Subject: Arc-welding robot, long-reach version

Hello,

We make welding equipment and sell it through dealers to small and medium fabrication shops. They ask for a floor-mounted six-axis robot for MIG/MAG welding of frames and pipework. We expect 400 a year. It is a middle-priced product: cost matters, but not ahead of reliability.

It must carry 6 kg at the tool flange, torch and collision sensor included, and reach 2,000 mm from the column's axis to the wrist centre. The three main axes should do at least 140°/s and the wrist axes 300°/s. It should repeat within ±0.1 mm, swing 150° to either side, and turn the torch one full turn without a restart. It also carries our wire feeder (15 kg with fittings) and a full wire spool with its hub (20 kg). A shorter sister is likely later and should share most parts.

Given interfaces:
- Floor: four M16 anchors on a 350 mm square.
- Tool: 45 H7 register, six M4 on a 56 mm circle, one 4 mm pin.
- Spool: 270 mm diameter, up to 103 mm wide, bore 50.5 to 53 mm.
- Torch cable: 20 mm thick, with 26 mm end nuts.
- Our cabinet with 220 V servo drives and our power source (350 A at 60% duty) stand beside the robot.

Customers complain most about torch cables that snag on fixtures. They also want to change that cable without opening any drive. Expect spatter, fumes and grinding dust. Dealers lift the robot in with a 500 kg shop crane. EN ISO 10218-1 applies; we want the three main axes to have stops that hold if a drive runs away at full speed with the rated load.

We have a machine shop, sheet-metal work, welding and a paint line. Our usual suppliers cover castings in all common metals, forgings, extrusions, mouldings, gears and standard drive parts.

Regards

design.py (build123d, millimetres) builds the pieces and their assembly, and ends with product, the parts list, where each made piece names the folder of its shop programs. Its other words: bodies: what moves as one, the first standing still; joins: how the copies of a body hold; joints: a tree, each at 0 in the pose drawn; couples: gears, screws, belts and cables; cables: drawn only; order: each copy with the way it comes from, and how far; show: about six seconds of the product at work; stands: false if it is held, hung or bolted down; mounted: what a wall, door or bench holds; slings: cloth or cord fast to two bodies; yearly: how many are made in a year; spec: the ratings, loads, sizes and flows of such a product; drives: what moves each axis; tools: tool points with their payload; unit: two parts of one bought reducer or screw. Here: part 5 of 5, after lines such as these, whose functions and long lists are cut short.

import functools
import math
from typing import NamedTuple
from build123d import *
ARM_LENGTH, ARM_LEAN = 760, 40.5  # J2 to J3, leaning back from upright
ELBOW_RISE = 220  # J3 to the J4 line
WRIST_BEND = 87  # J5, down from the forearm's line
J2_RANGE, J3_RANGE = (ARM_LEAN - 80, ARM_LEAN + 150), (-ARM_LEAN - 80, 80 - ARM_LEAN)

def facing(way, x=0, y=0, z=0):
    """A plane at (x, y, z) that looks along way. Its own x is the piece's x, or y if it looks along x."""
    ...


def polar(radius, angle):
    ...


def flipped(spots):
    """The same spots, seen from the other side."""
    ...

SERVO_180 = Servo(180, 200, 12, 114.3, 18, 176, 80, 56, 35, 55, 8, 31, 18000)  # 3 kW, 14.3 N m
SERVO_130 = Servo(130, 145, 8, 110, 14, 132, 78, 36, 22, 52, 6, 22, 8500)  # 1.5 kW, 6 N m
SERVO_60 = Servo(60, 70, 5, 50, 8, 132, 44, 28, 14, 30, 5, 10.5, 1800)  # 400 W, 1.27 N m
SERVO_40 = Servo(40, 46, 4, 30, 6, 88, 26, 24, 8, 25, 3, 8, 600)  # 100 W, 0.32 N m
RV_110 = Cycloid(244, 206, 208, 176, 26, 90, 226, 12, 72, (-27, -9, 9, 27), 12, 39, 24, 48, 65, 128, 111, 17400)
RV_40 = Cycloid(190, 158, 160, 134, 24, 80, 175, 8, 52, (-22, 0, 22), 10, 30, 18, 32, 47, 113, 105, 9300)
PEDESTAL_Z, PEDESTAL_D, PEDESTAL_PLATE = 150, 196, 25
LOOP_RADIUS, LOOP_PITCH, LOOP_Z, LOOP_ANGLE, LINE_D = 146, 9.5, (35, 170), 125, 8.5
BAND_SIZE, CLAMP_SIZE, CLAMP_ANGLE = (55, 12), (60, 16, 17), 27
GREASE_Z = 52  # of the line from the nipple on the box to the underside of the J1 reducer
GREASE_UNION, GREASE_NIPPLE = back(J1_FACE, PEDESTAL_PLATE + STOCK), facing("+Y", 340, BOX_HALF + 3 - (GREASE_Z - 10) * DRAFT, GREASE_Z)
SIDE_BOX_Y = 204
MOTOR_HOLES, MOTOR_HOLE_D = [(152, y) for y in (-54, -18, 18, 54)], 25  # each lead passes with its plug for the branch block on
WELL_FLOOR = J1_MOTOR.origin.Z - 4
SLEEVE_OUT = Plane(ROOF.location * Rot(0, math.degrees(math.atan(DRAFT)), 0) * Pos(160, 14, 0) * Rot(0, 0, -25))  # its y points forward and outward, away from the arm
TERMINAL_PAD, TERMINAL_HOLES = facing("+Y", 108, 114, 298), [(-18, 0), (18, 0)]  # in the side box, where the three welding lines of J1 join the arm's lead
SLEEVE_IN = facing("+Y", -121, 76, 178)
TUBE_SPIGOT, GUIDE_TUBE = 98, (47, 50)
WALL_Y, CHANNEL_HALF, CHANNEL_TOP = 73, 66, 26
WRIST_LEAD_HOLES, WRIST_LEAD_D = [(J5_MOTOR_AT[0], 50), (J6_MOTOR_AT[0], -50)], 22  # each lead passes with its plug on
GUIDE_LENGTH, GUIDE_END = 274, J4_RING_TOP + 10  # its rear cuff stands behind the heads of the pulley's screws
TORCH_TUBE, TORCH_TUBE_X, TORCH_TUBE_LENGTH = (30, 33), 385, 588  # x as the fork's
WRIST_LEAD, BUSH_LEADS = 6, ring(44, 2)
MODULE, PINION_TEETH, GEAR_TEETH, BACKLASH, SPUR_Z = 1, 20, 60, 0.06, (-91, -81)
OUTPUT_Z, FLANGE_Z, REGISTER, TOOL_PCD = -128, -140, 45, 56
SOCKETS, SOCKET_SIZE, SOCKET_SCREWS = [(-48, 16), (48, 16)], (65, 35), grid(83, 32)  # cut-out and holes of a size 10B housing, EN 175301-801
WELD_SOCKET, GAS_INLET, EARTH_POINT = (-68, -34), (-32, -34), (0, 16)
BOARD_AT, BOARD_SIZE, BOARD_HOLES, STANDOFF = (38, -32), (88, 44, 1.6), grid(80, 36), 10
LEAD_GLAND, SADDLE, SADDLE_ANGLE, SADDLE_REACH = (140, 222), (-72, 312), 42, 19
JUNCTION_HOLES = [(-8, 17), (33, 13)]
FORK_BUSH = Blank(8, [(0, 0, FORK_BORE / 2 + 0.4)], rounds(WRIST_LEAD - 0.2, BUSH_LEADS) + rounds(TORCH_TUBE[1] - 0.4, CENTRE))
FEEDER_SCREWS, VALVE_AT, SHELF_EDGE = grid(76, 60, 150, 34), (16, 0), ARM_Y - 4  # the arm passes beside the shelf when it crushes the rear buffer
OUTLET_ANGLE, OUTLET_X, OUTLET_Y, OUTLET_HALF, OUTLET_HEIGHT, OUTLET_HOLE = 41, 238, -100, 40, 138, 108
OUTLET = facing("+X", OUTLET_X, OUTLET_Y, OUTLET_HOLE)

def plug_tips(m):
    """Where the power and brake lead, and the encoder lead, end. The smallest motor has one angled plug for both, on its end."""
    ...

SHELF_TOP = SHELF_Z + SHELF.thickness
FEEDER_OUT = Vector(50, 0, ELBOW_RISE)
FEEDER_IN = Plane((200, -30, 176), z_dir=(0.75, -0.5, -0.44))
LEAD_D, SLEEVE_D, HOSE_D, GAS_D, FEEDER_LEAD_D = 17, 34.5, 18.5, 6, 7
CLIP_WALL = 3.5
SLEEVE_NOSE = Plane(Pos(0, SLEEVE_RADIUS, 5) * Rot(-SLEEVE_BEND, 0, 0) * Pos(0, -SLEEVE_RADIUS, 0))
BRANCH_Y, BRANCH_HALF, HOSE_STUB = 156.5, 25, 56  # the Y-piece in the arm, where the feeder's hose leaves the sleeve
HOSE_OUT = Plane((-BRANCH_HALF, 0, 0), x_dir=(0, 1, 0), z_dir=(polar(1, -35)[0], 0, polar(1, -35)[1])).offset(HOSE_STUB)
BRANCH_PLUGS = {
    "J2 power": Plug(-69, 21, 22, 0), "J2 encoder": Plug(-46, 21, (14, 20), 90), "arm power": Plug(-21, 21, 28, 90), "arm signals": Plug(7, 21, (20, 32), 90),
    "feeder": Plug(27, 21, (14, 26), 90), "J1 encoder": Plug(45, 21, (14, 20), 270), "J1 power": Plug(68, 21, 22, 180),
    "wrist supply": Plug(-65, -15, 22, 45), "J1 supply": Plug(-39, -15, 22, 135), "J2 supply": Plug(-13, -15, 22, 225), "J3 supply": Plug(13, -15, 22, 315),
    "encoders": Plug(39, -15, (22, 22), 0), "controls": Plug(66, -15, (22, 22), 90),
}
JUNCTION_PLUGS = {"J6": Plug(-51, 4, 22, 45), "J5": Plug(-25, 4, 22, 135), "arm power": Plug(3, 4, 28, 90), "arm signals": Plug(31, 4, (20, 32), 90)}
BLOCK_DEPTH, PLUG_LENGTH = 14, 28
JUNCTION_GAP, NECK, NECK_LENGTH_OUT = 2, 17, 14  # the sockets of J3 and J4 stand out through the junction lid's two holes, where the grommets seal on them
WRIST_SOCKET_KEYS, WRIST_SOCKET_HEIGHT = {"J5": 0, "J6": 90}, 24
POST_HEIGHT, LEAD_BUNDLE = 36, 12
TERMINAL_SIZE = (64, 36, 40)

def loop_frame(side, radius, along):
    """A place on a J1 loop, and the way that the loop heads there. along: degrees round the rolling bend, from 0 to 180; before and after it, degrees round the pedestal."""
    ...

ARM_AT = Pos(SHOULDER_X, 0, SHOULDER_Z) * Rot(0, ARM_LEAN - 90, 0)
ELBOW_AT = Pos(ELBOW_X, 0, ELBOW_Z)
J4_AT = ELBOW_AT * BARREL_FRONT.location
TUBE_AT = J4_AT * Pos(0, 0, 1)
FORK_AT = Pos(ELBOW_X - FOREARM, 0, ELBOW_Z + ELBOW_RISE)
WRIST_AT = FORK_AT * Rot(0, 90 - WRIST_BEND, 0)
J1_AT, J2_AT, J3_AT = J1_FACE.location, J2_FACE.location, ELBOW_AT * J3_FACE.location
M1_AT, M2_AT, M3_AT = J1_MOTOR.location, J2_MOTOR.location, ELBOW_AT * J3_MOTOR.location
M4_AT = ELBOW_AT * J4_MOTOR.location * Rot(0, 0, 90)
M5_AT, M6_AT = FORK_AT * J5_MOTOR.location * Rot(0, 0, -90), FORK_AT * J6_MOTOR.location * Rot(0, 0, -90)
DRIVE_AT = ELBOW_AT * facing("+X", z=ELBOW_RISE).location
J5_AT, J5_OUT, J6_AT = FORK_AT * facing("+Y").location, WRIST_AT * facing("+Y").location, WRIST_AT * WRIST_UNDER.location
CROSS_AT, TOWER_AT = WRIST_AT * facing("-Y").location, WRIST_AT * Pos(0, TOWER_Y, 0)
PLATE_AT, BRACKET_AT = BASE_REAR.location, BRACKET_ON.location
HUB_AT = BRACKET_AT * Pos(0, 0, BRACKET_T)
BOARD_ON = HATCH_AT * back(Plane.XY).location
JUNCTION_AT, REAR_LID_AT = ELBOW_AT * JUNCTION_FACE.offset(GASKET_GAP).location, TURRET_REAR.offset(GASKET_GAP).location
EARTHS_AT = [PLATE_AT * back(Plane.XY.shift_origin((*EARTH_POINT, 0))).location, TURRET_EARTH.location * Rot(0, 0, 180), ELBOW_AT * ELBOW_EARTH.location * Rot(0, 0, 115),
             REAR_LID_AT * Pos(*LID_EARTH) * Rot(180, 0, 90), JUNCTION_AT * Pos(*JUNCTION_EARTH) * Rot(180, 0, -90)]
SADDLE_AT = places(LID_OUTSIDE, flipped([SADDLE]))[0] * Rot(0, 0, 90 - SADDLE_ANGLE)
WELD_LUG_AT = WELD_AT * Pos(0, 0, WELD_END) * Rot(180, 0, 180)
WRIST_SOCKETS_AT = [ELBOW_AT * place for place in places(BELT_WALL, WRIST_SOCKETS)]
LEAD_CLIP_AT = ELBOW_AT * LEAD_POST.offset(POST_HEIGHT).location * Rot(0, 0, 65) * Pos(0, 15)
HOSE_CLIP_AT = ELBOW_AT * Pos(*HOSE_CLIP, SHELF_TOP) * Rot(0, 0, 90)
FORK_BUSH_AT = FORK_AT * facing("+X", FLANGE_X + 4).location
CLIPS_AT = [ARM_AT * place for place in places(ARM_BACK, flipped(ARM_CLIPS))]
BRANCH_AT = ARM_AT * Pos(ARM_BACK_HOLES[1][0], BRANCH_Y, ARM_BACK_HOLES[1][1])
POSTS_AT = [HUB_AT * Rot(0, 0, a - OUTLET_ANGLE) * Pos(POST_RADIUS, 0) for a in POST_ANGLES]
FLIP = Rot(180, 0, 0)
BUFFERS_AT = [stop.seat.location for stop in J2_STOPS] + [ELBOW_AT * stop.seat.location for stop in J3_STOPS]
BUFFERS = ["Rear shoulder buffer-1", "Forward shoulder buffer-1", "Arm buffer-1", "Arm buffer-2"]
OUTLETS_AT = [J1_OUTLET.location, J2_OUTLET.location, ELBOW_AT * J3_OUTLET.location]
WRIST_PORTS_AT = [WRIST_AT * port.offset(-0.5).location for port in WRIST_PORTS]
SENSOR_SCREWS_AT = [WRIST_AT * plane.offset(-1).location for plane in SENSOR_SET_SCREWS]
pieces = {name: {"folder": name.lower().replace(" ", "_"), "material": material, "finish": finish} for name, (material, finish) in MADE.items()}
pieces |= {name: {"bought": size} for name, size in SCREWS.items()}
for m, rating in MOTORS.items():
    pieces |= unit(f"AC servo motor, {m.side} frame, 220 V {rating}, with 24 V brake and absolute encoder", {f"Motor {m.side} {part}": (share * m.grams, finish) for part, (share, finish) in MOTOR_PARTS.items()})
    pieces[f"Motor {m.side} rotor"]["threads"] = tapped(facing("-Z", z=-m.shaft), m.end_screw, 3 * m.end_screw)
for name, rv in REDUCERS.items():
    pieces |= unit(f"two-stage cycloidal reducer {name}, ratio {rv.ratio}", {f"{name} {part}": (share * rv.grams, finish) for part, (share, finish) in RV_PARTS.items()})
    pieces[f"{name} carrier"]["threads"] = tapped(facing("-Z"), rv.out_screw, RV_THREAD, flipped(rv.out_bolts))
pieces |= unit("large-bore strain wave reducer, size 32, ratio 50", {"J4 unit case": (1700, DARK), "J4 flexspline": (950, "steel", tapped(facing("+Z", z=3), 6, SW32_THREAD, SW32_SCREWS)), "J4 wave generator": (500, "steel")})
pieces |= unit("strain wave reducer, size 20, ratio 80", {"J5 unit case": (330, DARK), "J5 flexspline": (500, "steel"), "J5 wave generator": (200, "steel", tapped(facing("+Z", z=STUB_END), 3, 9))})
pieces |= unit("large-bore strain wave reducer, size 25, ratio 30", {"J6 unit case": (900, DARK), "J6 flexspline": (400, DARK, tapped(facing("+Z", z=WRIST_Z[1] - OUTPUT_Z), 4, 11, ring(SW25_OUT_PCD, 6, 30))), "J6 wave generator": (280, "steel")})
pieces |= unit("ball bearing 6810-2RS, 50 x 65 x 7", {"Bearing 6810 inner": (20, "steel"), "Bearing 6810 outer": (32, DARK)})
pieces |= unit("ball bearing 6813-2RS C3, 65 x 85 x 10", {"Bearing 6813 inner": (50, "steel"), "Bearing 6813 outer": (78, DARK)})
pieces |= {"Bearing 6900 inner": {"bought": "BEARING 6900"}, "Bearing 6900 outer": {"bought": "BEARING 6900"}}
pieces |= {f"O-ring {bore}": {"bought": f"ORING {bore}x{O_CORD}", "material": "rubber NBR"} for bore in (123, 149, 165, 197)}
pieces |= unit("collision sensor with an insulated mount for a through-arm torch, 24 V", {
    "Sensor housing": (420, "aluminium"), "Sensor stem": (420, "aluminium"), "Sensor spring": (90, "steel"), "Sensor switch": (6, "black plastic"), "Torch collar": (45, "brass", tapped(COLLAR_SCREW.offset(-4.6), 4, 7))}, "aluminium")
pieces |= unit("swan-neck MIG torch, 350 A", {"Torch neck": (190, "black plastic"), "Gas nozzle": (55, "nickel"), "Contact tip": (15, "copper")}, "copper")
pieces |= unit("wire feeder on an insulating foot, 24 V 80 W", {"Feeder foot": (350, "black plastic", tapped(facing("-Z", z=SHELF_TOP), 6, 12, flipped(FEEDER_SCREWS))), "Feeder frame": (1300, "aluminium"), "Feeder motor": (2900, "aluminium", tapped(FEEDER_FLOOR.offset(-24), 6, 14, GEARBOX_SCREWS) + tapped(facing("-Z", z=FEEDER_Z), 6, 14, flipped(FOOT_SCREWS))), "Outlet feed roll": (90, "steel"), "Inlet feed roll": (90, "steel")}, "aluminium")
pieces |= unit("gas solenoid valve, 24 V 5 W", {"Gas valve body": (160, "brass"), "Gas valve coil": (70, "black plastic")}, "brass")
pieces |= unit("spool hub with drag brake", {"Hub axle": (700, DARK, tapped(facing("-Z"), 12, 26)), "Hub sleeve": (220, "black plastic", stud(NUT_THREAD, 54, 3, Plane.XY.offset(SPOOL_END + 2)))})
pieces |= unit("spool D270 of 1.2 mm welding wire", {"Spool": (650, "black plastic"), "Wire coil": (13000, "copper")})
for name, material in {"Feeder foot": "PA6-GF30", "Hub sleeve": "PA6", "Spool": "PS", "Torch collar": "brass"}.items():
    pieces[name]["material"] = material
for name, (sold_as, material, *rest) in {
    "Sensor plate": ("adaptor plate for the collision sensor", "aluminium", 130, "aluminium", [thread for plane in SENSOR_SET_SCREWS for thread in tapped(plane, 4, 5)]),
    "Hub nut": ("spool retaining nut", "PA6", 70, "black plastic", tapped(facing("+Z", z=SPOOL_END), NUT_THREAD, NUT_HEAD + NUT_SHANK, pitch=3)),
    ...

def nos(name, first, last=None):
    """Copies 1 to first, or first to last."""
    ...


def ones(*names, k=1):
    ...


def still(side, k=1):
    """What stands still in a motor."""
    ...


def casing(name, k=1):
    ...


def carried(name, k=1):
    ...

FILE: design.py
def earth(k):
    return ones("Earth lug", "Earth washer", "Earth lock washer", k=k) + [f"Earth nut-{k - 3}" if k > 3 else f"Earth screw-{k}"]


def bearing(size, k):
    return ones(f"Bearing {size} inner", f"Bearing {size} outer", k=k)


SENSOR = ones("Sensor housing", "Sensor stem", "Sensor spring", "Sensor switch", "Torch collar")
TORCH = ones("Torch neck", "Gas nozzle", "Contact tip")
FEEDER = ones("Feeder foot", "Feeder frame", "Feeder motor", "Outlet feed roll", "Inlet feed roll")
VALVE = ones("Gas valve body", "Gas valve coil")
bodies = {
    "base": ["Base-1", *carried("RV110")],
    "turret": [*ones("Turret", "Side lid", "Rear lid", "Lead gland", "Stop peg", "Sleeve bend", "Saddle clamp", "Spool bracket", "Conduit coupling", "Spool guard", "Hub axle", "Hub screw"), *casing("RV110"), *casing("RV110", 2), *still(180), *still(180, 2),
               *nos("Shaft seal 48", 2), *nos("O-ring 197", 2), *nos("RV110 case screw", 24), *nos("Motor 180 screw", 8), *nos("Side lid screw", 7), *nos("Rear lid screw", 8), *nos("Sleeve flange screw", 2),
               *ones("Power clamp", "Signal clamp", k=2), *nos("Clamp screw", 3, 4), *BUFFERS[:2], *nos("Buffer screw", 4), *ones("Side gasket", "Rear gasket", "Welding terminal"), *nos("Terminal screw", 2),
               *nos("Grease plug", 2), *earth(2), *earth(4), "Lid earth screw-1", *nos("Power grommet", 2), *nos("Encoder grommet", 2), "Branch block-1", *nos("Branch block screw", 2), *nos("Clip screw", 4, 5), *nos("Bracket screw", 2), *nos("Guard post", 2), *nos("Post screw", 2), *nos("Guard screw", 2)],
    "J1 rotor": ones("Motor 180 rotor", "RV110 input gear", "Bonded seal M8", "RV110 gear screw"),
    "J2 rotor": ones("Motor 180 rotor", "RV110 input gear", "Bonded seal M8", "RV110 gear screw", k=2),
    "spool": ones("Hub sleeve", "Spool", "Wire coil", "Hub nut"),
    "lower arm": [*ones("Lower arm", "J2 load ring", "J3 load ring", "Sleeve branch", "Sleeve branch screw"), *carried("RV110", 2), *carried("RV40"), "O-ring 165-2", "O-ring 123-1",
                  *nos("Grease plug", 4, 5), *nos("Carrier dowel", 2, 3), *nos("RV110 carrier screw", 13, 24), *nos("RV40 carrier screw", 9), *nos("Cable clip", 3), *nos("Clip screw", 3)],
    "elbow": [*ones("Elbow housing", "J4 belt cover", "J4 unit case", "J4 belt", "Nut plate", "Bearing 6813 outer", "Shaft seal 32", "O-ring 149", "Feeder shelf", "Junction lid"), *casing("RV40"), *still(130), *still(60), *FEEDER, *VALVE,
              *nos("RV40 case screw", 12), *nos("Motor 130 screw", 4), *nos("J4 unit screw", 12), *nos("Motor 60 screw", 4), *nos("J4 cover screw", 8), *nos("Shelf screw", 4), *nos("Feeder screw", 4), *nos("Feeder gearbox screw", 3), *nos("Feeder foot screw", 2), *nos("Valve screw", 2),
              *nos("Junction screw", 4), *nos("Junction grommet", 2), *ones("Torch cable grommet", "Wrist socket", "Second wrist socket", "Clip post", "Wrist lead clip", "Hose clip", "Junction gasket", "J3 plug", "J4 plug"), *nos("Clip screw", 6, 7), *earth(3), "Sleeve flange-1", *nos("Sleeve flange screw", 3, 4),
              "Junction block-1", "Earth stud-1", *earth(5), *nos("Junction stud", 2), *nos("Junction nut", 2), *nos("Insulating cap", 2), "Grease plug-3", *BUFFERS[2:], *nos("Buffer screw", 5, 8)],
    "J3 rotor": ones("Motor 130 rotor", "RV40 input gear", "Bonded seal M6", "RV40 gear screw"),
    "J4 rotor": ones("Motor 60 rotor", "J4 motor pulley", "Motor 60 pulley screw"),
    "J4 input": [*ones("J4 wave generator", "Drive tube", "J4 pulley", "Bearing 6813 inner"), *nos("Drive tube screw", 2), *nos("J4 pulley screw", 4)],
    "forearm": [*ones("Extension tube", "Fork", "Left cover", "Right cover", "J4 flexspline", "J4 load ring", "Guide tube", "Torch tube", "Fork bush", "J5 unit case", "J5 belt", "J6 belt", "Bearing 6810 outer"), *still(40), *still(40, 2), *nos("Tube screw", 12), *nos("Fork washer", 6), *nos("Fork screw", 6),
                *nos("Tube dowel", 2), *nos("Tube bush", 2), *nos("Wrist lead grommet", 2), *nos("J5 unit screw", 8), *nos("Motor plate", 2), *nos("Motor plate screw", 8), *nos("Motor 40 screw", 8), *nos("Cover screw", 16), "Cable pan-1", *nos("Cable pan screw", 4)],
    "J5 rotor": ["Motor 40 rotor-1", "Motor pulley-1", "Wrist pulley screw-3"],
    "J5 input": ones("J5 wave generator", "Driven pulley", "Wrist pulley screw"),
    "J6 rotor": ["Motor 40 rotor-2", "J6 motor pulley-1", "Wrist pulley screw-4"],
    "wrist": [*ones("Wrist body", "J5 flexspline", "Trunnion", "Pinion cartridge", "Cartridge screw", "J6 unit case", "Wrist liner", "Wrist dowel", "Bearing 6810 inner"), *nos("Wrist grease plug", 4), *nos("Bearing 6900 outer", 4), *nos("J5 output screw", 12), *nos("Trunnion screw", 3), *nos("J6 unit screw", 6)],
    "J6 cross shaft": ["Cross shaft-1", *ones("Driven pulley", "Wrist pulley screw", "Mitre gear", "Mitre gear screw", k=2), *nos("Bearing 6900 inner", 3, 4)],
    "J6 pinion": [*ones("Pinion shaft", "Mitre gear", "Mitre gear screw"), *nos("Bearing 6900 inner", 2)],
    "J6 input": ones("J6 wave generator", "J6 gear"),
    "flange": [*ones("J6 flexspline", "Tool flange", "Shaft seal 40", "Sensor plate", "Collar screw"), *nos("Wrist dowel", 2, 3), *nos("Sensor set screw", 3), *nos("Flange screw", 6), *nos("Sensor screw", 6), *SENSOR, *TORCH],
}


def spot(at, *xyz):
    return [round(v, 3) for v in (at * Pos(*xyz)).position]


def heading(at, *xyz):
    return [round(v, 6) for v in ((at * Pos(*xyz)).position - at.position).normalized()]


def hinge(name, on_body, moves, at, **more):
    """About the z of a frame."""
    return {"name": name, "type": "hinge", "on": on_body, "moves": moves, "at": spot(at, 0, 0, 0), "axis": heading(at, 0, 0, 1), **more}


def put(copies, at, travel):
    """In along the z of a frame, from travel away; negative from below it."""
    return {"put": [copies] if isinstance(copies, str) else copies, "from": heading(at, 0, 0, travel), "travel": abs(travel)}


def group(name, first, *steps):
    return {"group": name, "steps": [{"put": [first] if isinstance(first, str) else first}, *steps]}


def cycloid_steps(name, side, k, at, seal, ring_size, washer):
    """Seal, O-ring, reducer and case screws into a casting; then the keyed input gear on its motor."""
    return [put(f"Shaft seal {seal}-{k}", at, -140), put(f"O-ring {ring_size}-{k}", at, -140), put(casing(name, k) + carried(name, k), at, -160), put(nos(f"{name} case screw", 12 * k - 11, 12 * k), at, -120),
            group(f"{name} motor {k}", [*still(side, k), f"Motor {side} rotor-{k}"], put(f"{name} input gear-{k}", at, -70), put(f"Bonded seal {washer}-{k}", at, -20), put(f"{name} gear screw-{k}", at, -100)),
            put(f"@{name} motor {k}", at, 330), put(nos(f"Motor {side} screw", 4 * k - 3, 4 * k), at, 250)]


def buffer_steps(*numbers):
    return [step for k in numbers for step in (put(BUFFERS[k - 1], BUFFERS_AT[k - 1], 20), put(nos("Buffer screw", 2 * k - 1, 2 * k), BUFFERS_AT[k - 1], 80))]


def earth_steps(k, travel):
    return [put(copy, EARTHS_AT[k - 1], travel) for copy in earth(k)]


def wrist_motor_steps(k, at, pulley):
    return [group(f"wrist motor {k}", [*still(40, k), f"Motor 40 rotor-{k}"], put(f"Motor plate-{k}", at, -40), put(nos("Motor 40 screw", 4 * k - 3, 4 * k), at, 120), put(pulley, at, -30), put(f"Wrist pulley screw-{k + 2}", at, -20)),
            put(f"@wrist motor {k}", at, -150), put(nos("Motor plate screw", 4 * k - 3, 4 * k), at, -40)]


WORLD = Location()
RIGHT = facing("+Y").location
order = [
    {"put": ["Base-1"]},
    put("Stop block-1", WORLD, 50), put(nos("Stop screw", 2), WORLD, 50), put("Stop buffer-1", RIGHT, 20), put("Stop buffer-2", RIGHT, -20),
    put("Carrier dowel-1", WORLD, 30), put("Grease nipple-1", RIGHT, 30),
    group("turret", "Turret-1", *cycloid_steps("RV110", 180, 1, J1_AT, 48, 197, "M8"), put("O-ring 165-1", J1_AT, -20), put("Stop peg-1", WORLD, -40), *buffer_steps(1, 2)),
    put("@turret", WORLD, 60), put(nos("RV110 carrier screw", 12), WORLD, -190), put("Grease union-1", WORLD, -150), put("Grease plug-1", OUTLETS_AT[0], 180), put("Grease plug-2", OUTLETS_AT[1], 20),
    put("Sleeve bend-1", SLEEVE_OUT.location, 40), put(nos("Sleeve flange screw", 2), SLEEVE_OUT.location, 70),
    *cycloid_steps("RV110", 180, 2, J2_AT, 48, 197, "M8"), put("O-ring 165-2", RIGHT, 20),
    group("arm", "Lower arm-1", put(nos("Carrier dowel", 2, 3), RIGHT, -30), {"put": ["Sleeve branch-1"], "path": [spot(Rot(0, ARM_LEAN - 90, 0), *move) for move in ((130, 0, 20), (0, 80, 0))]}, put("Sleeve branch screw-1", RIGHT, 40)),
    put("@arm", RIGHT, 130), put("J2 load ring-1", RIGHT, 80), put(nos("RV110 carrier screw", 13, 24), RIGHT, 110), put(nos("Grease plug", 4, 5), RIGHT, 80),
    group("elbow", "Elbow housing-1", *cycloid_steps("RV40", 130, 1, J3_AT, 32, 149, "M6"), put("O-ring 123-1", RIGHT, 20), put("Grease plug-3", OUTLETS_AT[2], 60), *buffer_steps(3, 4),
          group("J4 unit", ones("J4 unit case", "J4 flexspline", "J4 wave generator"), put("Drive tube-1", DRIVE_AT, 30),
                *({"put": [f"Drive tube screw-{k}"], "from": heading(DRIVE_AT, *way), "travel": 12} for k, way in ((1, (1, 0, 0)), (2, (0, 1, 0))))),
          put("@J4 unit", J4_AT, 240), put(nos("J4 unit screw", 12), J4_AT, 50), put(bearing(6813, 1), DRIVE_AT, 60), put("J4 pulley-1", DRIVE_AT, 60), put(nos("J4 pulley screw", 4), DRIVE_AT, 40),
          put(ones("Wrist socket", "Second wrist socket"), DRIVE_AT, 60), *earth_steps(3, 60), put("Clip post-1", DRIVE_AT, 60), put("Nut plate-1", DRIVE_AT, 50), {"put": [*still(60), "Motor 60 rotor-1"], "path": [[-45, 0, 0], [0, -80, 0]]}, put(nos("Motor 60 screw", 4), M4_AT, 160),
          put("J4 motor pulley-1", DRIVE_AT, 50), put("Motor 60 pulley screw-1", DRIVE_AT, 30), {"put": ["J4 belt-1"], "in_place": "wound"}),
    put("@elbow", RIGHT, -60), put("J3 load ring-1", RIGHT, 80), put(nos("RV40 carrier screw", 9), RIGHT, 110),
    group("tube", "Extension tube-1", put("Tube dowel-1", TUBE_AT, -20), put("Tube dowel-2", TUBE_AT, 20)), put("@tube", TUBE_AT, 20),
    group("guide", "J4 load ring-1", put("Guide tube-1", TUBE_AT, -40), put("Tube bush-1", TUBE_AT, 20)), put("@guide", TUBE_AT, 480), put(nos("Tube screw", 12), TUBE_AT, 250), put("Tube bush-2", DRIVE_AT, 30),
    put("Fork-1", TUBE_AT, 20), *({"put": nos(name, 6), "path": [[-65, 0, 0], [0, 0, -140]]} for name in ("Fork washer", "Fork screw")), {"put": ["Fork bush-1"], "path": [[-30, 0, -3], [0, 0, -140]]},
    put("Wrist lead clip-1", DRIVE_AT, 30), put("Clip screw-7", DRIVE_AT, 30), put("J4 belt cover-1", DRIVE_AT, 30), put(nos("J4 cover screw", 8), DRIVE_AT, 50), put("Torch cable grommet-1", DRIVE_AT, 20), put("Torch tube-1", DRIVE_AT, 600),

    group("wrist", "Wrist body-1", put("Wrist liner-1", WRIST_AT, -40),
          group("pinion", "Pinion shaft-1", put(bearing(6900, 1), WRIST_AT, 80), put("Pinion cartridge-1", WRIST_AT, 80), put(bearing(6900, 2), WRIST_AT, 30), put("Mitre gear-1", WRIST_AT, 20), put("Mitre gear screw-1", WRIST_AT, 20)),
          put("@pinion", WRIST_AT, -110), {"put": ["Cartridge screw-1"], "from": heading(WRIST_AT, -1, 0, 0), "travel": 20}, *(put(f"Wrist grease plug-{k}", at, 20) for k, at in enumerate(WRIST_PORTS_AT, 1)),
          group("J6 unit", ones("J6 unit case", "J6 flexspline", "J6 wave generator"), put("J6 gear-1", WRIST_AT, 20)), put("@J6 unit", WRIST_AT, -60), put(nos("J6 unit screw", 6), WRIST_AT, -40)),
    put("@wrist", WRIST_AT, -130), put("Wrist dowel-1", RIGHT, 70), put(ones("J5 unit case", "J5 flexspline", "J5 wave generator"), RIGHT, 70), put(nos("J5 unit screw", 8), RIGHT, 40), put(nos("J5 output screw", 12), RIGHT, 70),
    group("trunnion", "Trunnion-1", put(bearing(6810, 1), CROSS_AT, -30), group("cross shaft", "Cross shaft-1", put(bearing(6900, 4), CROSS_AT, -40)),
          put("@cross shaft", CROSS_AT, 50), put(bearing(6900, 3), CROSS_AT, -20), put("Mitre gear-2", CROSS_AT, -20), put("Mitre gear screw-2", CROSS_AT, -20)),
    put("@trunnion", CROSS_AT, 60), put(nos("Trunnion screw", 3), CROSS_AT, 40),
    put("Driven pulley-1", RIGHT, 30), put("Wrist pulley screw-1", RIGHT, 20), put("Driven pulley-2", CROSS_AT, 30), put("Wrist pulley screw-2", CROSS_AT, 20),
    *wrist_motor_steps(1, M5_AT, "Motor pulley-1"), *wrist_motor_steps(2, M6_AT, "J6 motor pulley-1"), {"put": ["J5 belt-1"], "in_place": "wound"}, {"put": ["J6 belt-1"], "in_place": "wound"},
    put("Left cover-1", RIGHT, -30), put(nos("Cover screw", 8), RIGHT, -30), put("Right cover-1", RIGHT, 30), put(nos("Cover screw", 9, 16), RIGHT, 30),
    group("tool flange", "Tool flange-1", put("Shaft seal 40-1", WRIST_AT, 20), put("Wrist dowel-2", WRIST_AT, 20)), put("@tool flange", WRIST_AT, -20), put(nos("Flange screw", 6), WRIST_AT, -30),
    group("sensor plate", "Sensor plate-1", put("Wrist dowel-3", WRIST_AT, 20)), put("@sensor plate", WRIST_AT, -20), put(nos("Sensor screw", 6), WRIST_AT, -30),
    put(SENSOR, WRIST_AT, -20), *(put(f"Sensor set screw-{k}", at, 20) for k, at in enumerate(SENSOR_SCREWS_AT, 1)), put(TORCH, WRIST_AT, -40), put("Collar screw-1", RIGHT, 30),
    group("junction lid", "Junction lid-1", put([*nos("Junction stud", 2), "Earth stud-1"], RIGHT, -20), *earth_steps(5, 30), put(nos("Junction grommet", 2), RIGHT, -20), put("Junction block-1", RIGHT, 30), put(nos("Junction nut", 2), RIGHT, 30)),
    put("Junction gasket-1", RIGHT, -20), put("@junction lid", RIGHT, -60), put(nos("Junction screw", 4), RIGHT, -50), put(ones("J3 plug", "J4 plug"), RIGHT, -20),
    put("Sleeve flange-1", RIGHT, 20), put(nos("Sleeve flange screw", 3, 4), RIGHT, 20),
    *({"put": [f"Cable band-{k}"], "in_place": "threaded"} for k in (1, 2)),
    *({"put": ones("Power clamp", "Signal clamp", k=k), "path": [[0, 0, rise], [300, 0, 0]]} for k, rise in ((2, -89), (1, 2))), put(nos("Clamp screw", 4), PLATE_AT, 280),
    put("Welding terminal-1", RIGHT, 100), put(nos("Terminal screw", 2), RIGHT, 110),
    put("Side gasket-1", RIGHT, 20), put("Side lid-1", RIGHT, 20), put(nos("Side lid screw", 7), RIGHT, 20), put("Lead gland-1", RIGHT, 20), put([*nos("Cable clip", 3), "Saddle clamp-1"], RIGHT, 20), put(nos("Clip screw", 5), RIGHT, 30),
    put(nos("Power grommet", 2) + nos("Encoder grommet", 2), WORLD, 40), put(nos("Wrist lead grommet", 2), WORLD, -100), put("Cable pan-1", WORLD, -80), put(nos("Cable pan screw", 2), RIGHT, 30), put(nos("Cable pan screw", 3, 4), RIGHT, -30), *earth_steps(2, 170),
    group("rear lid", "Rear lid-1", put("Branch block-1", PLATE_AT, -20), put(nos("Branch block screw", 2), PLATE_AT, 20), put("Lid earth screw-1", PLATE_AT, 20), *earth_steps(4, 40)), put("Rear gasket-1", PLATE_AT, 20), put("@rear lid", PLATE_AT, 60), put(nos("Rear lid screw", 8), PLATE_AT, 20),
    group("connector plate", "Connector plate-1", put(nos("Harness socket", 2), PLATE_AT, 30), put(nos("Socket screw", 8), PLATE_AT, 40), put(ones("Socket shell", "Gas inlet"), PLATE_AT, 30), put("Welding socket-1", PLATE_AT, 60),
          *(put(copy, PLATE_AT, -30) for copy in ones("Socket back shell", "Socket nut", "Welding lug", "Lug screw")), *earth_steps(1, 30)),
    put("@connector plate", PLATE_AT, 70), put(nos("Connector plate screw", 6), PLATE_AT, 20),
    group("hatch", "Battery hatch-1", put(nos("Standoff", 4), PLATE_AT, -20), put("Battery board-1", PLATE_AT, -20), put(nos("Board screw", 4), PLATE_AT, -20)), put("@hatch", PLATE_AT, 50), put(nos("Hatch screw", 2), PLATE_AT, 20),
    group("shelf", "Feeder shelf-1",
          group("feeder", FEEDER, put(nos("Feeder gearbox screw", 3), RIGHT, -70), put(nos("Feeder foot screw", 2), WORLD, -40), put(nos("Insulating cap", 2), WORLD, -20)), put("@feeder", WORLD, 30), put(nos("Feeder screw", 4), WORLD, -30)),
    put("@shelf", PLATE_AT, 120), put(nos("Shelf screw", 4), WORLD, 60), put(VALVE, WORLD, 20), put(nos("Valve screw", 2), WORLD, 20), put("Hose clip-1", RIGHT, 30), put("Clip screw-6", WORLD, 12),
    group("spool bracket", "Spool bracket-1", put(ones("Hub axle", "Hub sleeve"), HUB_AT, 20), put("Hub screw-1", HUB_AT, -40), put(nos("Guard post", 2), HUB_AT, 20), put(nos("Post screw", 2), HUB_AT, -30),
          put("Conduit coupling-1", BRACKET_AT * OUTLET.location, 20)),
    put("@spool bracket", HUB_AT, 30), put(nos("Bracket screw", 2), HUB_AT, 30), put("Spool guard-1", HUB_AT, 130),
    *({"put": [f"Guard screw-{k + 1}"], "from": heading(at, 1, 0, 0), "travel": 16} for k, at in enumerate(POSTS_AT)),
    put(ones("Spool", "Wire coil"), HUB_AT, 130), put("Hub nut-1", HUB_AT, 60),
]


def run(body, at, *points):
    """Points (x, y, z, dx, dy, dz) of a cable in a frame."""
    return [[body, spot(at, *p[:3]), heading(at, *p[3:])] for p in points]


def cable(d, *runs, finish="black rubber"):
    return {"d": d, "finish": finish, "through": [point for points in runs for point in points]}


def j1_line(d, side, pocket, start, in_base, in_turret, end):
    """Through the base's box, along its pocket of a band from clamp to clamp, and up into the turret. Pocket 0 is the innermost."""
    radius, reach = LOOP_RADIUS + (pocket - 2) * LOOP_PITCH, LOOP_ANGLE - CLAMP_ANGLE + 4
    frames = {along: loop_frame(side, radius, along) for along in (-reach, -reach / 2, 0, 60, 120, 180, 180 + reach / 2, 180 + reach)}
    band = [run("base" if along < 180 else "turret", WORLD, (*at, *way)) for along, (at, way) in frames.items()]
    return cable(d, start, run("base", WORLD, *in_base, (184, side * (8 + pocket * LOOP_PITCH), LOOP_Z[0], -1, 0, 0)), *band, run("turret", WORLD, *in_turret), end)


def socket_pin(k, x, y=0):
    """The end of a line behind the power socket (0) or the signal socket (1)."""
    return run("base", PLATE_AT * Pos(*SOCKETS[k]), (x, y, -9, 0, 0, -1))


def in_lug(k):
    return run("base", WELD_LUG_AT * Pos(0, 18), (*polar(5, 210 - 120 * k), 22, 0, 0, 1))


def at_terminal(x, z, way):
    return run("turret", TERMINAL_PAD.location, (x, TERMINAL_SIZE[1] / 2, z, 0, way, 0))


def plug(body, at, m, k):
    """The end of a lead at a motor's power plug (0) or encoder plug (1)."""
    tip = plug_tips(m)[k]
    return run(body, at, (tip.X, 0, tip.Z, -1, 0, 0))


def branch(name, way=-1):
    """The end of a lead at a plug of the turret's branch block; way -1 leaves it."""
    return run("turret", REAR_LID_AT, (*BRANCH_PLUGS[name][:2], -BLOCK_DEPTH - PLUG_LENGTH, 0, 0, way))


def junction(name, way=-1):
    """The same at the elbow's block."""
    return run("elbow", JUNCTION_AT, (*JUNCTION_PLUGS[name][:2], -JUNCTION_GAP - BLOCK_DEPTH - PLUG_LENGTH, 0, 0, way))


def outer_plug(k, y):
    """The end of a lead at the plug of J4 (0) or J3 (1), on the junction lid."""
    return run("elbow", JUNCTION_AT * Pos(*JUNCTION_HOLES[k]), (0, y, NECK_LENGTH_OUT + PLUG_LENGTH - 8, 0, 0, 1))


def up_the_well(k):
    return run("turret", Pos(*MOTOR_HOLES[k], WELL_FLOOR), (0, 0, -6, 0, 0, 1), (0, 0, -1, 0, 0, 1))


def into_sleeve(x, y):
    """Through the angled fitting to the sleeve's end; from there on the line lies in the sleeve."""
    return run("turret", SLEEVE_OUT.location, (x, y, 4, 0, 0, 1)) + run("turret", SLEEVE_OUT.location * SLEEVE_NOSE.location, (x, y, 0, 0, 0, 1))


def out_of_hose(x, z):
    return run("elbow", HOSE_CLIP_AT * Pos(0, 0, HOSE_RISE), (-HOSE_END, x, z, -1, 0, 0))


def to_wrist_motor(k, angle, to_clip, to_tube, to_bush, to_grommet):
    """From its socket through the clip, along the guide tube at this angle, in a slack bow to the fork's bush, and up from the fork's channel."""
    (x, y), between = flipped(WRIST_LEAD_HOLES)[k], polar((TORCH_TUBE[1] + GUIDE_TUBE[0]) / 4, angle)
    guide = [(between[0], -between[1], GUIDE_END - along, 0, 0, 1) for along in (GUIDE_LENGTH + 2, -2)]
    return cable(WRIST_LEAD, run("elbow", WRIST_SOCKETS_AT[k], (0, 0, WRIST_SOCKET_HEIGHT, 0, 0, 1)), run("elbow", ELBOW_AT, *to_clip),
                 run("elbow", LEAD_CLIP_AT, (0, (k - 0.5) * WRIST_LEAD, LEAD_BUNDLE / 2 + CLIP_WALL, 1, 0, 0)), run("elbow", ELBOW_AT, *to_tube), run("elbow", TUBE_AT, guide[0]), run("forearm", TUBE_AT, guide[1]),
                 run("forearm", FORK_AT, *to_bush), run("forearm", FORK_BUSH_AT, *((*BUSH_LEADS[1 - k], z, 0, 0, -1) for z in (FORK_BUSH.thickness + 2, 0))),
                 run("forearm", FORK_AT, *to_grommet, (x, y, CHANNEL_TOP - 2, 0, 0, 1)), plug("forearm", (M5_AT, M6_AT)[k], SERVO_40, 1))


def earth_lead(body, k, *runs):
    return cable(3, run(body, EARTHS_AT[k], (0, 16, 2.6, 0, 1, 0)), *runs, finish="#7fb819 plastic")


BOARD_PLUG = spot(BOARD_ON, 0, 14, STANDOFF + 12)
LEAD_RISE, HOSE_RISE, HOSE_END = LEAD_D / 2 + CLIP_WALL, HOSE_D / 2 + CLIP_WALL, 10
CLIPPED = [point for at in CLIPS_AT for point in run("lower arm", at, (0, 0, LEAD_RISE, 1, 0, 0))]
# Supply rails, all from the cabinet and the welder beside the robot; the cabinet's stop button and contactors cut the drives, and the brakes then close.
# Each drive there has its breaker and guards its motor against overload.
#   Motors: six 220 V servo drives; 14 A (J1, J2), 7.5 A (J3), 2.8 A (J4) and 1.1 A (J5, J6), three times that at peak, for a second. Socket 1, then a supply line each for J1, J2 and J3
#     (4 x 1.5 mm2) and one for J4 to J6 (12 x 0.5 mm2) to the branch block; one lead to J1 and to J2, and the arm's power harness to the junction block, with a lead to each of J3 to J6.
#   Brakes: 24 V, 3.5 A in all, one relay output each. Socket 2, the controls line, then a pair in each motor's power lead.
#   Encoders: 5 V, 0.15 A each, from their drives. Socket 2, the encoders line, the arm's signal harness, one lead to each encoder (a screened element of the motor lead at J5 and J6).
#   Encoder backup: 3.6 V, 0.3 mA, from the battery board into the encoders line.
#   Feeder motor and gas valve: 24 V, 3.5 A and 0.2 A, from the welder; socket 2, the controls line, then the feeder's lead, with the gas.
#   Collision switch: 24 V, 10 mA, to the cabinet's stop input; a pair in the torch cable, then the feeder's lead.
#   Earth: socket 1 to the lugs on the connector plate, the turret, the elbow and the lids of both branch blocks, and a core in each motor's power lead to its housing.
#   Welding current: 350 A at 32 V and 60% duty; welding socket, three 16 mm2 lines through J1, welding terminal, 70 mm2 lead, feeder outlet, torch cable, contact tip. It returns through the work.
#   Shielding gas: inlet, hose, valve, feeder outlet, torch cable, nozzle. Hoses are drawn as cables, without their bores
cables = [
    # the ten lines of J1, all rated for continuous flexing at 7.5 diameters
    j1_line(LINE_D, 1, 0, socket_pin(0, -8), [], [(154, 9, 179, 0.81, -0.52, 0.27), (199, -22, 200, 0.77, -0.52, 0.38)], branch("J1 supply", 1)),
    j1_line(LINE_D, 1, 1, socket_pin(0, 4), [], [(158, 16, 186, 0.73, -0.49, 0.48)], branch("J2 supply", 1)),
    j1_line(LINE_D, 1, 2, socket_pin(0, 16), [], [(209, 14, 205, 0.95, -0.06, 0.32)], branch("J3 supply", 1)),
    j1_line(7.5, 1, 3, socket_pin(1, -8), [], [(174, 34, 186, 0.81, -0.22, 0.55)], branch("encoders", 1)),
    j1_line(7.5, 1, 4, socket_pin(1, 4), [], [(177, 43, 190, 0.79, 0.02, 0.62)], branch("controls", 1)),
    j1_line(LINE_D, -1, 4, socket_pin(0, -20), [(273, -53, 68, -0.86, -0.13, -0.49)], [(175, -41, 188, 0.75, 0.15, 0.65)], branch("wrist supply", 1)),
    j1_line(LINE_D, -1, 1, in_lug(0), [], [(148, -9, 197, 0.22, 0.76, 0.61), (131, 63, 219, -0.49, 0.87, 0.08), (101, 113, 235, -0.45, 0.68, 0.58)], at_terminal(-22, 20, -1)),
    j1_line(LINE_D, -1, 2, in_lug(1), [(270, -48, 58, -0.92, 0.27, -0.28)], [(155, -13, 203, 0.24, 0.82, 0.52), (147, 70, 229, -0.42, 0.9, 0.06), (112, 118, 241, -0.52, 0.62, 0.58)], at_terminal(-10, 20, -1)),
    j1_line(LINE_D, -1, 3, in_lug(2), [], [(155, 3, 188, -0.14, 0.77, 0.62), (139, 69, 224, -0.59, 0.59, 0.55), (115, 119, 252, -0.29, 0.74, 0.6)], at_terminal(2, 20, -1)),
    j1_line(GAS_D, -1, 0, run("base", PLATE_AT, (*GAS_INLET, -11, 0, 0, -1)), [], [(142, 1, 190, 0.03, 0.83, 0.55), (129, 69, 212, -0.44, 0.89, 0.1), (22, 145, 243, -0.85, 0.21, 0.48), (-33, 151, 320, -0.26, 0.71, 0.66)], into_sleeve(-3, 9)),
    # grease line of J1
    cable(6, run("base", GREASE_NIPPLE.location, (0, 0, -20, 0, 0, -1)), run("base", WORLD, (297, 46, 47, -0.9, -0.43, -0.09), (184, 14, 52, -0.97, -0.25, -0.02), (PEDESTAL_D / 2 + 12, 0, GREASE_Z, -1, 0, 0), (50, 0, GREASE_Z, -1, 0, 0)), run("base", GREASE_UNION.location, (0, 0, 18, 0, 0, -1)), finish="white plastic"),
    # the arm's two harnesses and the feeder's lead, from the branch block to the sleeve
    cable(14, branch("arm power"), run("turret", WORLD, (183, 17, 224, -0.56, 0.72, -0.42), (140, 91, 212, -0.58, 0.82, -0.03), (16, 164, 257, -0.72, -0.43, 0.55)), into_sleeve(-6.5, -2)),
    cable(11, branch("arm signals"), run("turret", WORLD, (191, 40, 224, -0.53, 0.66, -0.53), (129, 92, 196, -0.85, 0.52, 0.06), (27, 179, 280, -0.59, 0.37, 0.72)), into_sleeve(7, -4)),
    cable(FEEDER_LEAD_D, branch("feeder"), run("turret", WORLD, (193, 51, 233, -0.89, 0.35, 0.31), (140, 99, 244, -0.6, 0.8, -0.04), (-5, 191, 297, -0.7, 0, 0.71)), into_sleeve(5, 7)),
    cable(4, run("base", WORLD, (*BOARD_PLUG, -1, 0, 0), (348, 55, 64, 0.3, 0.44, 0.85), (379, 66, 84, 1, 0, 0))),
    earth_lead("base", 0, run("base", WORLD, (362, 0, 63, -0.99, -0.1, 0.06), (348, -13, 76, 0.18, -0.57, 0.8), (379, -22, 84, 1, 0, 0))),
    earth_lead("turret", 1, run("turret", WORLD, (162, -2, 192, 1, -0.04, 0.09), (230, -1, 200, 1, 0.01, 0.07)), run("turret", REAR_LID_AT, (0, -24, -BLOCK_DEPTH, 0, 0, 1))),
    earth_lead("turret", 3, run("turret", WORLD, (267, -46, 185, -0.97, -0.08, 0.25), (255, -36, 197, 0.16, 0.82, 0.55)), run("turret", REAR_LID_AT, (-26, -24, -BLOCK_DEPTH, 0, 0, 1))),
    earth_lead("elbow", 2, run("elbow", WRIST_SOCKETS_AT[0], (9, 0, 5.6, -1, -0.1, 0))),
    earth_lead("elbow", 4, run("elbow", JUNCTION_AT, (9, -26, -20, 0.16, 0.24, -0.96), (13, -17, -27, 0.45, 0.89, 0.04), (18, -8, -JUNCTION_GAP - BLOCK_DEPTH, 0, 0, 1))),
    # the sleeve is held at its two flanges and its Y-piece; it crosses J2 close to the axis, and bows over J3
    cable(SLEEVE_D, run("turret", SLEEVE_OUT.location * SLEEVE_NOSE.location, (0, 0, 0, 0, 0, 1)), run("turret", WORLD, (-197, 191, 452, -0.54, 0.04, 0.84)),
          run("lower arm", ARM_AT, (83, 171, 11, 0.97, -0.25, 0.01), (175, 156, -24, 0.84, 0, -0.54), (320, 156, -74, 1, 0, 0), (480, 155, -46, 1, 0, 0.2)), run("lower arm", BRANCH_AT, *((x, 0, 0, 1, 0, 0) for x in (-BRANCH_HALF, BRANCH_HALF))),
          run("elbow", ELBOW_AT, (-48, 220, 96, -0.55, -0.11, 0.83)), run("elbow", ELBOW_AT * SLEEVE_IN.location, (0, 0, 22, 0, 0, -1), (0, 0, 8, 0, 0, -1))),
    # the two harnesses, from the sleeve's end to the elbow's block
    cable(14, run("elbow", ELBOW_AT * SLEEVE_IN.location, (-6, 3, 8, 0, 0, -1)), run("elbow", ELBOW_AT, (-137, -19, 140, -0.32, -0.82, -0.47)), junction("arm power", 1)),
    cable(11, run("elbow", ELBOW_AT * SLEEVE_IN.location, (7, 3, 8, 0, 0, -1)), run("elbow", ELBOW_AT, (-115, -23, 140, -0.14, -0.91, -0.39)), junction("arm signals", 1)),
    # leads of the J1 and J2 motors
    cable(11, branch("J1 power"), run("turret", WORLD, (186, 60, 227, -0.98, -0.2, 0.08)), up_the_well(3), run("turret", WORLD, (216, 24, 585, -0.1, -0.98, -0.14)), plug("turret", M1_AT, SERVO_180, 0)),
    cable(7, branch("J1 encoder"), run("turret", WORLD, (184, 37, 233, -0.83, -0.5, -0.25)), up_the_well(2), run("turret", WORLD, (153, 17, 314, 0.05, -0.06, 1)), plug("turret", M1_AT, SERVO_180, 1)),
    cable(11, branch("J2 power"), run("turret", WORLD, (186, -62, 227, -0.97, 0.21, 0.08)), up_the_well(0), run("turret", WORLD, (128, -74, 420, -0.3, 0, 1), (40, -74, 478, -1, 0, 0.2), (-54, -112, 498, -0.5, -1, 0.2)), plug("turret", M2_AT, SERVO_180, 0)),
    cable(7, branch("J2 encoder"), run("turret", WORLD, (217, -45, 233, -0.82, 0.23, -0.53)), up_the_well(1), run("turret", WORLD, (128, -58, 420, -0.3, 0, 1), (40, -58, 478, -1, 0, 0.2), (-54, -112, 514, -0.5, -1, 0.2)), plug("turret", M2_AT, SERVO_180, 1)),
    # leads of the J3 and J4 motors
    *(cable(d, outer_plug(1, y), run("elbow", ELBOW_AT, *way), run("elbow", M3_AT * Pos(0, 0, plug_tips(SERVO_130)[k].Z), (0, 72, 0, 1, 0, 0), (35, 72, 0, 1, 0, 0), (71, 36, 0, 0, -1, 0), (71, 10, 0, 0, -1, 0)))
      for k, (d, y, way) in enumerate(((9, -4, [(-83, -166, 104, 0.7, 0.16, -0.7)]), (6, 5, [(-77, -163, 115, 0.76, 0.01, -0.65)])))),
    *(cable(6, outer_plug(0, y), run("elbow", ELBOW_AT, *way), plug("elbow", M4_AT, SERVO_60, k)) for k, (y, way) in enumerate(((4, [(-220, -189, 141, -0.78, 0.61, 0.12)]), (-4, [(-202, -153, 140, -0.93, 0.35, 0.07)])))),
    # leads of the J5 and J6 motors
    cable(WRIST_LEAD, junction("J5"), run("elbow", ELBOW_AT, (-155, -13, 151, 0.74, 0.52, 0.42)), run("elbow", WRIST_SOCKETS_AT[0], (0, 0, -15, 0, 0, 1))),
    cable(WRIST_LEAD, junction("J6"), run("elbow", ELBOW_AT, (-128, -24, 170, 0.96, -0.2, 0.21)), run("elbow", WRIST_SOCKETS_AT[1], (0, 0, -15, 0, 0, 1))),
    to_wrist_motor(0, 170, [(-49, 6, 166, 0.75, 0.66, 0.07)], [(-25, 5, 278, 0.29, -0.91, -0.31)], [(560, -35, 4, -1, 0, 0)], [(388, -31, -13, -0.83, -0.55, 0.06)]),
    to_wrist_motor(1, 140, [(-28, -13, 165, 0.49, 0.87, 0.07)], [(-22, 14, 257, 0, -1, 0.02)], [(560, 12, 32, -1, 0.2, 0)], [(386, 26, -8, -0.95, 0.18, -0.27)]),
    # welding lead; its clamp and clips grip it, and each of its bows has the slack for its own axis
    cable(LEAD_D, at_terminal(22, 18, 1), run("turret", WORLD, (137, 160, 230, 0.09, 0.86, -0.5), (LEAD_GLAND[0], SIDE_BOX_Y - 4, LEAD_GLAND[1], 0, 1, 0), (LEAD_GLAND[0], SIDE_BOX_Y + 26, LEAD_GLAND[1], 0, 1, 0), (68, 299, 235, -0.98, 0, 0.22)),
          run("turret", SADDLE_AT, (0, 0, LEAD_RISE, -1, 0, 0)), run("turret", WORLD, (-188, 306, 402, -0.5, 0.45, 0.7)), run("lower arm", ARM_AT, (26, 284, -18, 0.7, -0.6, 0.15)), CLIPPED,
          run("elbow", ELBOW_AT, (30, 200, 186, -0.1, -0.5, 1), (62, 70, 236, 0, -1, -0.1), (66, 14, ELBOW_RISE + 4, 0, -1, 0))),
    # the sleeve's branch to its clip on the shelf; out of it come the gas hose and the wires of feeder, valve and collision switch; tube from the valve to the outlet
    cable(HOSE_D, run("lower arm", BRANCH_AT * HOSE_OUT.location, (0, 0, -10, 0, 0, 1), (0, 0, 0, 0, 0, 1)), run("lower arm", ARM_AT, (704, 147, -62, 0.81, 0.04, 0.58), (761, 175, -20, 0.89, 0.3, 0.35)), run("elbow", ELBOW_AT, (51, 171, 79, 0.36, -0.46, 0.81)),
          run("elbow", HOSE_CLIP_AT * Pos(0, 0, HOSE_RISE), (HOSE_END, 0, 0, -1, 0, 0)), out_of_hose(0, 0)),
    cable(GAS_D, out_of_hose(3, -2), run("elbow", ELBOW_AT, (VALVE_AT[0], 24, SHELF_TOP + 22, 0, -1, 0))),
    cable(5, run("elbow", ELBOW_AT, (VALVE_AT[0], -20, SHELF_TOP + 22, 0, -1, 0), (40, -46, 160, 0.4, 0, 1), (56, -36, 204, 0, 0.5, 1), (56, -11, ELBOW_RISE, 0, 1, 0)), finish="#2f7fe0 plastic"),
    cable(5, out_of_hose(-3, 0), run("elbow", ELBOW_AT, (74, 53, 157, 0.06, 0.04, 1), (100, 66, 196, 1, 0, 0.2))),
    cable(3, out_of_hose(3, 3), run("elbow", ELBOW_AT, (VALVE_AT[0], 12, SHELF_TOP + 50, 0, -1, 0))),
    cable(3, out_of_hose(-0.5, 4), run("elbow", ELBOW_AT, (60, 35, 157, -0.07, -0.74, 0.67), (56, 0, ELBOW_RISE - 11, 0, 0, 1))),
    cable(1.2, run("turret", BRACKET_AT, (-4, -113, OUTLET_HOLE, 1, 0.05, 0), (OUTLET_X + 30, OUTLET_Y, OUTLET_HOLE, 1, 0, 0)), finish="copper"),
    cable(14, run("turret", BRACKET_AT * OUTLET.location, (0, 0, 30, 0, 0, 1)), run("turret", WORLD, (506, -190, 708, 0.46, 0.24, 0.86)), run("elbow", ELBOW_AT, (264, -68, 66, -0.38, 0.14, 0.92)), run("elbow", ELBOW_AT * FEEDER_IN.location, (0, 0, 0, 0, 0, -1))),
    # torch cable: straight through its tube, with slack for J5 in the fork's channel and between the cheeks
    cable(20, run("elbow", ELBOW_AT, (*FEEDER_OUT, -1, 0, 0)), run("forearm", FORK_AT, (TORCH_TUBE_X + 20, 0, 0, -1, 0, 0), (240, 0, -30, -1, 0, 0), (80, 0, 28, -1, 0, 0)), run("wrist", WRIST_AT, (0, 0, -72, 0, 0, -1)), run("flange", WRIST_AT, (0, 0, -156, 0, 0, -1))),
]

AXES = ("J1", "J2", "J3", "J4", "J5", "J6")
SEAM = [(0, 11, 21, 0, -53, 180), (-16, 26, 10, 30, -42, 99), (-18, 49, -12, 26, -24, 58), (-11, 66, -32, 14, -10, 29), (0, 72, -41, 0, -4, 0), (11, 66, -32, -14, -10, -29), (18, 49, -12, -26, -24, -58), (16, 26, 10, -30, -42, -99), (0, 11, 21, 0, -53, -180)]

product = {
    "name": "Six-axis arc-welding robot, 6 kg, 2000 mm",  # its control cabinet and welder are units of their own, and are left out
    "yearly": 400,
    "pieces": pieces,
    "bodies": bodies,

    "joins": [
        *([f"Shaft seal 48-{k}", "Turret-1", "press"] for k in (1, 2)), ["Shaft seal 32-1", "Elbow housing-1", "press"],
        *([copy, "Turret-1", "snap"] for copy in nos("Power grommet", 2) + nos("Encoder grommet", 2)), *([copy, "Junction lid-1", "snap"] for copy in nos("Junction grommet", 2)), ["Torch cable grommet-1", "J4 belt cover-1", "snap"],
        *([copy, "Fork-1", "snap"] for copy in nos("Wrist lead grommet", 2)), *([copy, "Guide tube-1", "press"] for copy in nos("Tube bush", 2)), ["Fork bush-1", "Fork-1", "press"], ["Torch tube-1", "Fork bush-1", "press"],
        ["Guide tube-1", "J4 load ring-1", "glue"],  # it cures in a fixture that holds its free end within 0.2 of the ring's axis
        ["Wrist liner-1", "Wrist body-1", "glue"], ["J6 gear-1", "J6 wave generator-1", "glue"],
        ["Bearing 6813 outer-1", "Elbow housing-1", "press"], ["Bearing 6813 inner-1", "Drive tube-1", "press"], ["Bearing 6810 inner-1", "Trunnion-1", "press"],
        ["Bearing 6810 outer-1", "Fork-1", "glue"],  # it floats in its plain bore while the wrist is bolted up, and is bonded where it settles
        *([f"Bearing 6900 inner-{k}", "Pinion shaft-1" if k < 3 else "Cross shaft-1", "press"] for k in (1, 2, 3, 4)),
        *([f"Bearing 6900 outer-{k}", "Pinion cartridge-1" if k < 3 else "Trunnion-1", "glue"] for k in (1, 2, 3, 4)),
        *([copy, seat, "press"] for copy, seat in zip(nos("Carrier dowel", 3) + nos("Tube dowel", 2) + nos("Wrist dowel", 3), ones("Base", "Lower arm", "Lower arm", "Extension tube", "Extension tube", "Wrist body", "Tool flange", "Sensor plate"))),
        ["Stop peg-1", "Turret-1", "press"], ["Shaft seal 40-1", "Tool flange-1", "press"], ["Torch neck-1", "Torch collar-1", "clamp"],
        *([copy, "Junction lid-1", "press"] for copy in (*nos("Junction stud", 2), "Earth stud-1")), *([copy, "Feeder foot-1", "press"] for copy in nos("Insulating cap", 2)),
        *([f"Cable band-{k}", clamp, "clamp"] for k, name in enumerate(("Power clamp", "Signal clamp"), 1) for clamp in nos(name, 2)),
    ],
    "slings": [[band, "base", "turret"] for band in nos("Cable band", 2)],
    "joints": [
        hinge("J1", "base", "turret", J1_AT, range=[-165, 165]),  # all ranges are the controller's; the peg meets its buffers at 166, and J2 and J3 theirs one degree past each end
        hinge("J2", "turret", "lower arm", J2_AT, range=list(J2_RANGE)),
        hinge("J3", "lower arm", "elbow", J3_AT, range=list(J3_RANGE)),
        hinge("J4", "elbow", "forearm", J4_AT, range=[-150, 150]),
        hinge("J5", "forearm", "wrist", CROSS_AT, range=[-WRIST_BEND - 130, 130 - WRIST_BEND]),
        hinge("J6", "wrist", "flange", J6_AT, range=[-220, 220]),
        hinge("J1 rotor", "turret", "J1 rotor", M1_AT), hinge("J2 rotor", "turret", "J2 rotor", M2_AT), hinge("J3 rotor", "elbow", "J3 rotor", M3_AT),
        hinge("J4 input", "elbow", "J4 input", J4_AT), hinge("J4 rotor", "elbow", "J4 rotor", M4_AT),
        hinge("J5 input", "forearm", "J5 input", CROSS_AT), hinge("J5 rotor", "forearm", "J5 rotor", M5_AT),
        hinge("J6 input", "wrist", "J6 input", J6_AT), hinge("J6 pinion", "wrist", "J6 pinion", TOWER_AT * FLIP),
        hinge("J6 cross shaft", "wrist", "J6 cross shaft", CROSS_AT), hinge("J6 rotor", "forearm", "J6 rotor", M6_AT * FLIP),
        hinge("spool", "turret", "spool", HUB_AT, holds_by=["Hub sleeve-1", "Hub axle-1"]),
    ],
    "couples": [
        {"follows": "J1 rotor", "drive": "J1", "ratio": -RV_110.ratio, "between": ["RV110 input gear-1", "RV110 crank-1"], "unit": True},
        {"follows": "J2 rotor", "drive": "J2", "ratio": RV_110.ratio, "between": ["RV110 input gear-2", "RV110 crank-4"], "unit": True},
        {"follows": "J3 rotor", "drive": "J3", "ratio": -RV_40.ratio, "between": ["RV40 input gear-1", "RV40 crank-1"], "unit": True},
        {"follows": "J4 input", "drive": "J4", "ratio": -50, "between": ["J4 wave generator-1", "J4 flexspline-1"], "unit": True},
        {"follows": "J4 rotor", "drive": "J4 input", "between": ["J4 motor pulley-1", "J4 pulley-1"], "belt": "J4 belt-1"},
        {"follows": "J5 input", "drive": "J5", "ratio": -80, "between": ["J5 wave generator-1", "J5 flexspline-1"], "unit": True},
        {"follows": "J5 rotor", "drive": "J5 input", "between": ["Motor pulley-1", "Driven pulley-1"], "belt": "J5 belt-1"},
        {"follows": "J6 input", "drive": "J6", "ratio": -30, "between": ["J6 wave generator-1", "J6 flexspline-1"], "unit": True},
        {"follows": "J6 pinion", "drive": "J6 input", "ratio": -GEAR_TEETH / PINION_TEETH, "between": ["Pinion shaft-1", "J6 gear-1"]},
        {"follows": "J6 cross shaft", "drive": "J6 pinion", "ratio": -1, "between": ["Mitre gear-2", "Mitre gear-1"]},
        {"follows": "J6 rotor", "drive": "J6 cross shaft", "between": ["J6 motor pulley-1", "Driven pulley-2"], "belt": "J6 belt-1"},  # this rotor also turns degree for degree with J5
    ],
    # J1 to J3 are rated as their reducers; their motors give 1270, 1270 and 504 N m at 80%, and 3000 rpm.
    # J4 to J6: 1.27, 0.32 and 0.32 N m through 100, 80 and 67.5 to 1, at 60 to 70%, and under 6000 rpm.
    "drives": [
        {"joint": "J1", "by": ["Motor 180 stator-1", "Motor 180 rotor-1"], "rated": 1078, "peak": 2690, "speed": 162, "brake": True},
        {"joint": "J2", "by": ["Motor 180 stator-2", "Motor 180 rotor-2"], "rated": 1078, "peak": 2690, "speed": 162, "brake": True},
        {"joint": "J3", "by": ["Motor 130 stator-1", "Motor 130 rotor-1"], "rated": 412, "peak": 1030, "speed": 170, "brake": True},
        {"joint": "J4", "by": ["Motor 60 stator-1", "Motor 60 rotor-1"], "rated": 76, "peak": 216, "speed": 330, "brake": True},
        {"joint": "J5", "by": ["Motor 40 stator-1", "Motor 40 rotor-1"], "rated": 17.9, "peak": 53, "speed": 360, "brake": True},
        {"joint": "J6", "by": ["Motor 40 stator-2", "Motor 40 rotor-2"], "rated": 14, "peak": 42, "speed": 500, "brake": True, "with": "J5"},
    ],
    "tools": [{"on": "Tool flange-1", "at": spot(WRIST_AT, 0, 0, FLANGE_Z), "payload_kg": 6}],
    "cables": cables,
    "order": order,
    "show": [
        {"move": dict(zip(AXES, SEAM[0])), "seconds": 1.3},
        *({"move": dict(zip(AXES, pose), spool=30 * k), "seconds": 0.5, "steady": True} for k, pose in enumerate(SEAM[1:], 1)),
        {"move": dict.fromkeys(AXES, 0), "seconds": 1.3},
    ],
    "stands": False,  # four M16 anchors hold it to the floor
    "mounted": ["Base-1"],
    "spec": {
        "grams": 285000,  # an estimate: 260 kg for the arm, 25 kg for feeder, torch and wire
        "volts": 220,
        "loads": [{"on": "Feeder shelf-1", "newtons": 150, "way": [0, 0, -1]}, {"on": "Hub axle-1", "newtons": 200, "way": [0, 0, -1]}, {"on": "Tool flange-1", "newtons": 60, "way": [0, 0, -1]}],
    },
}
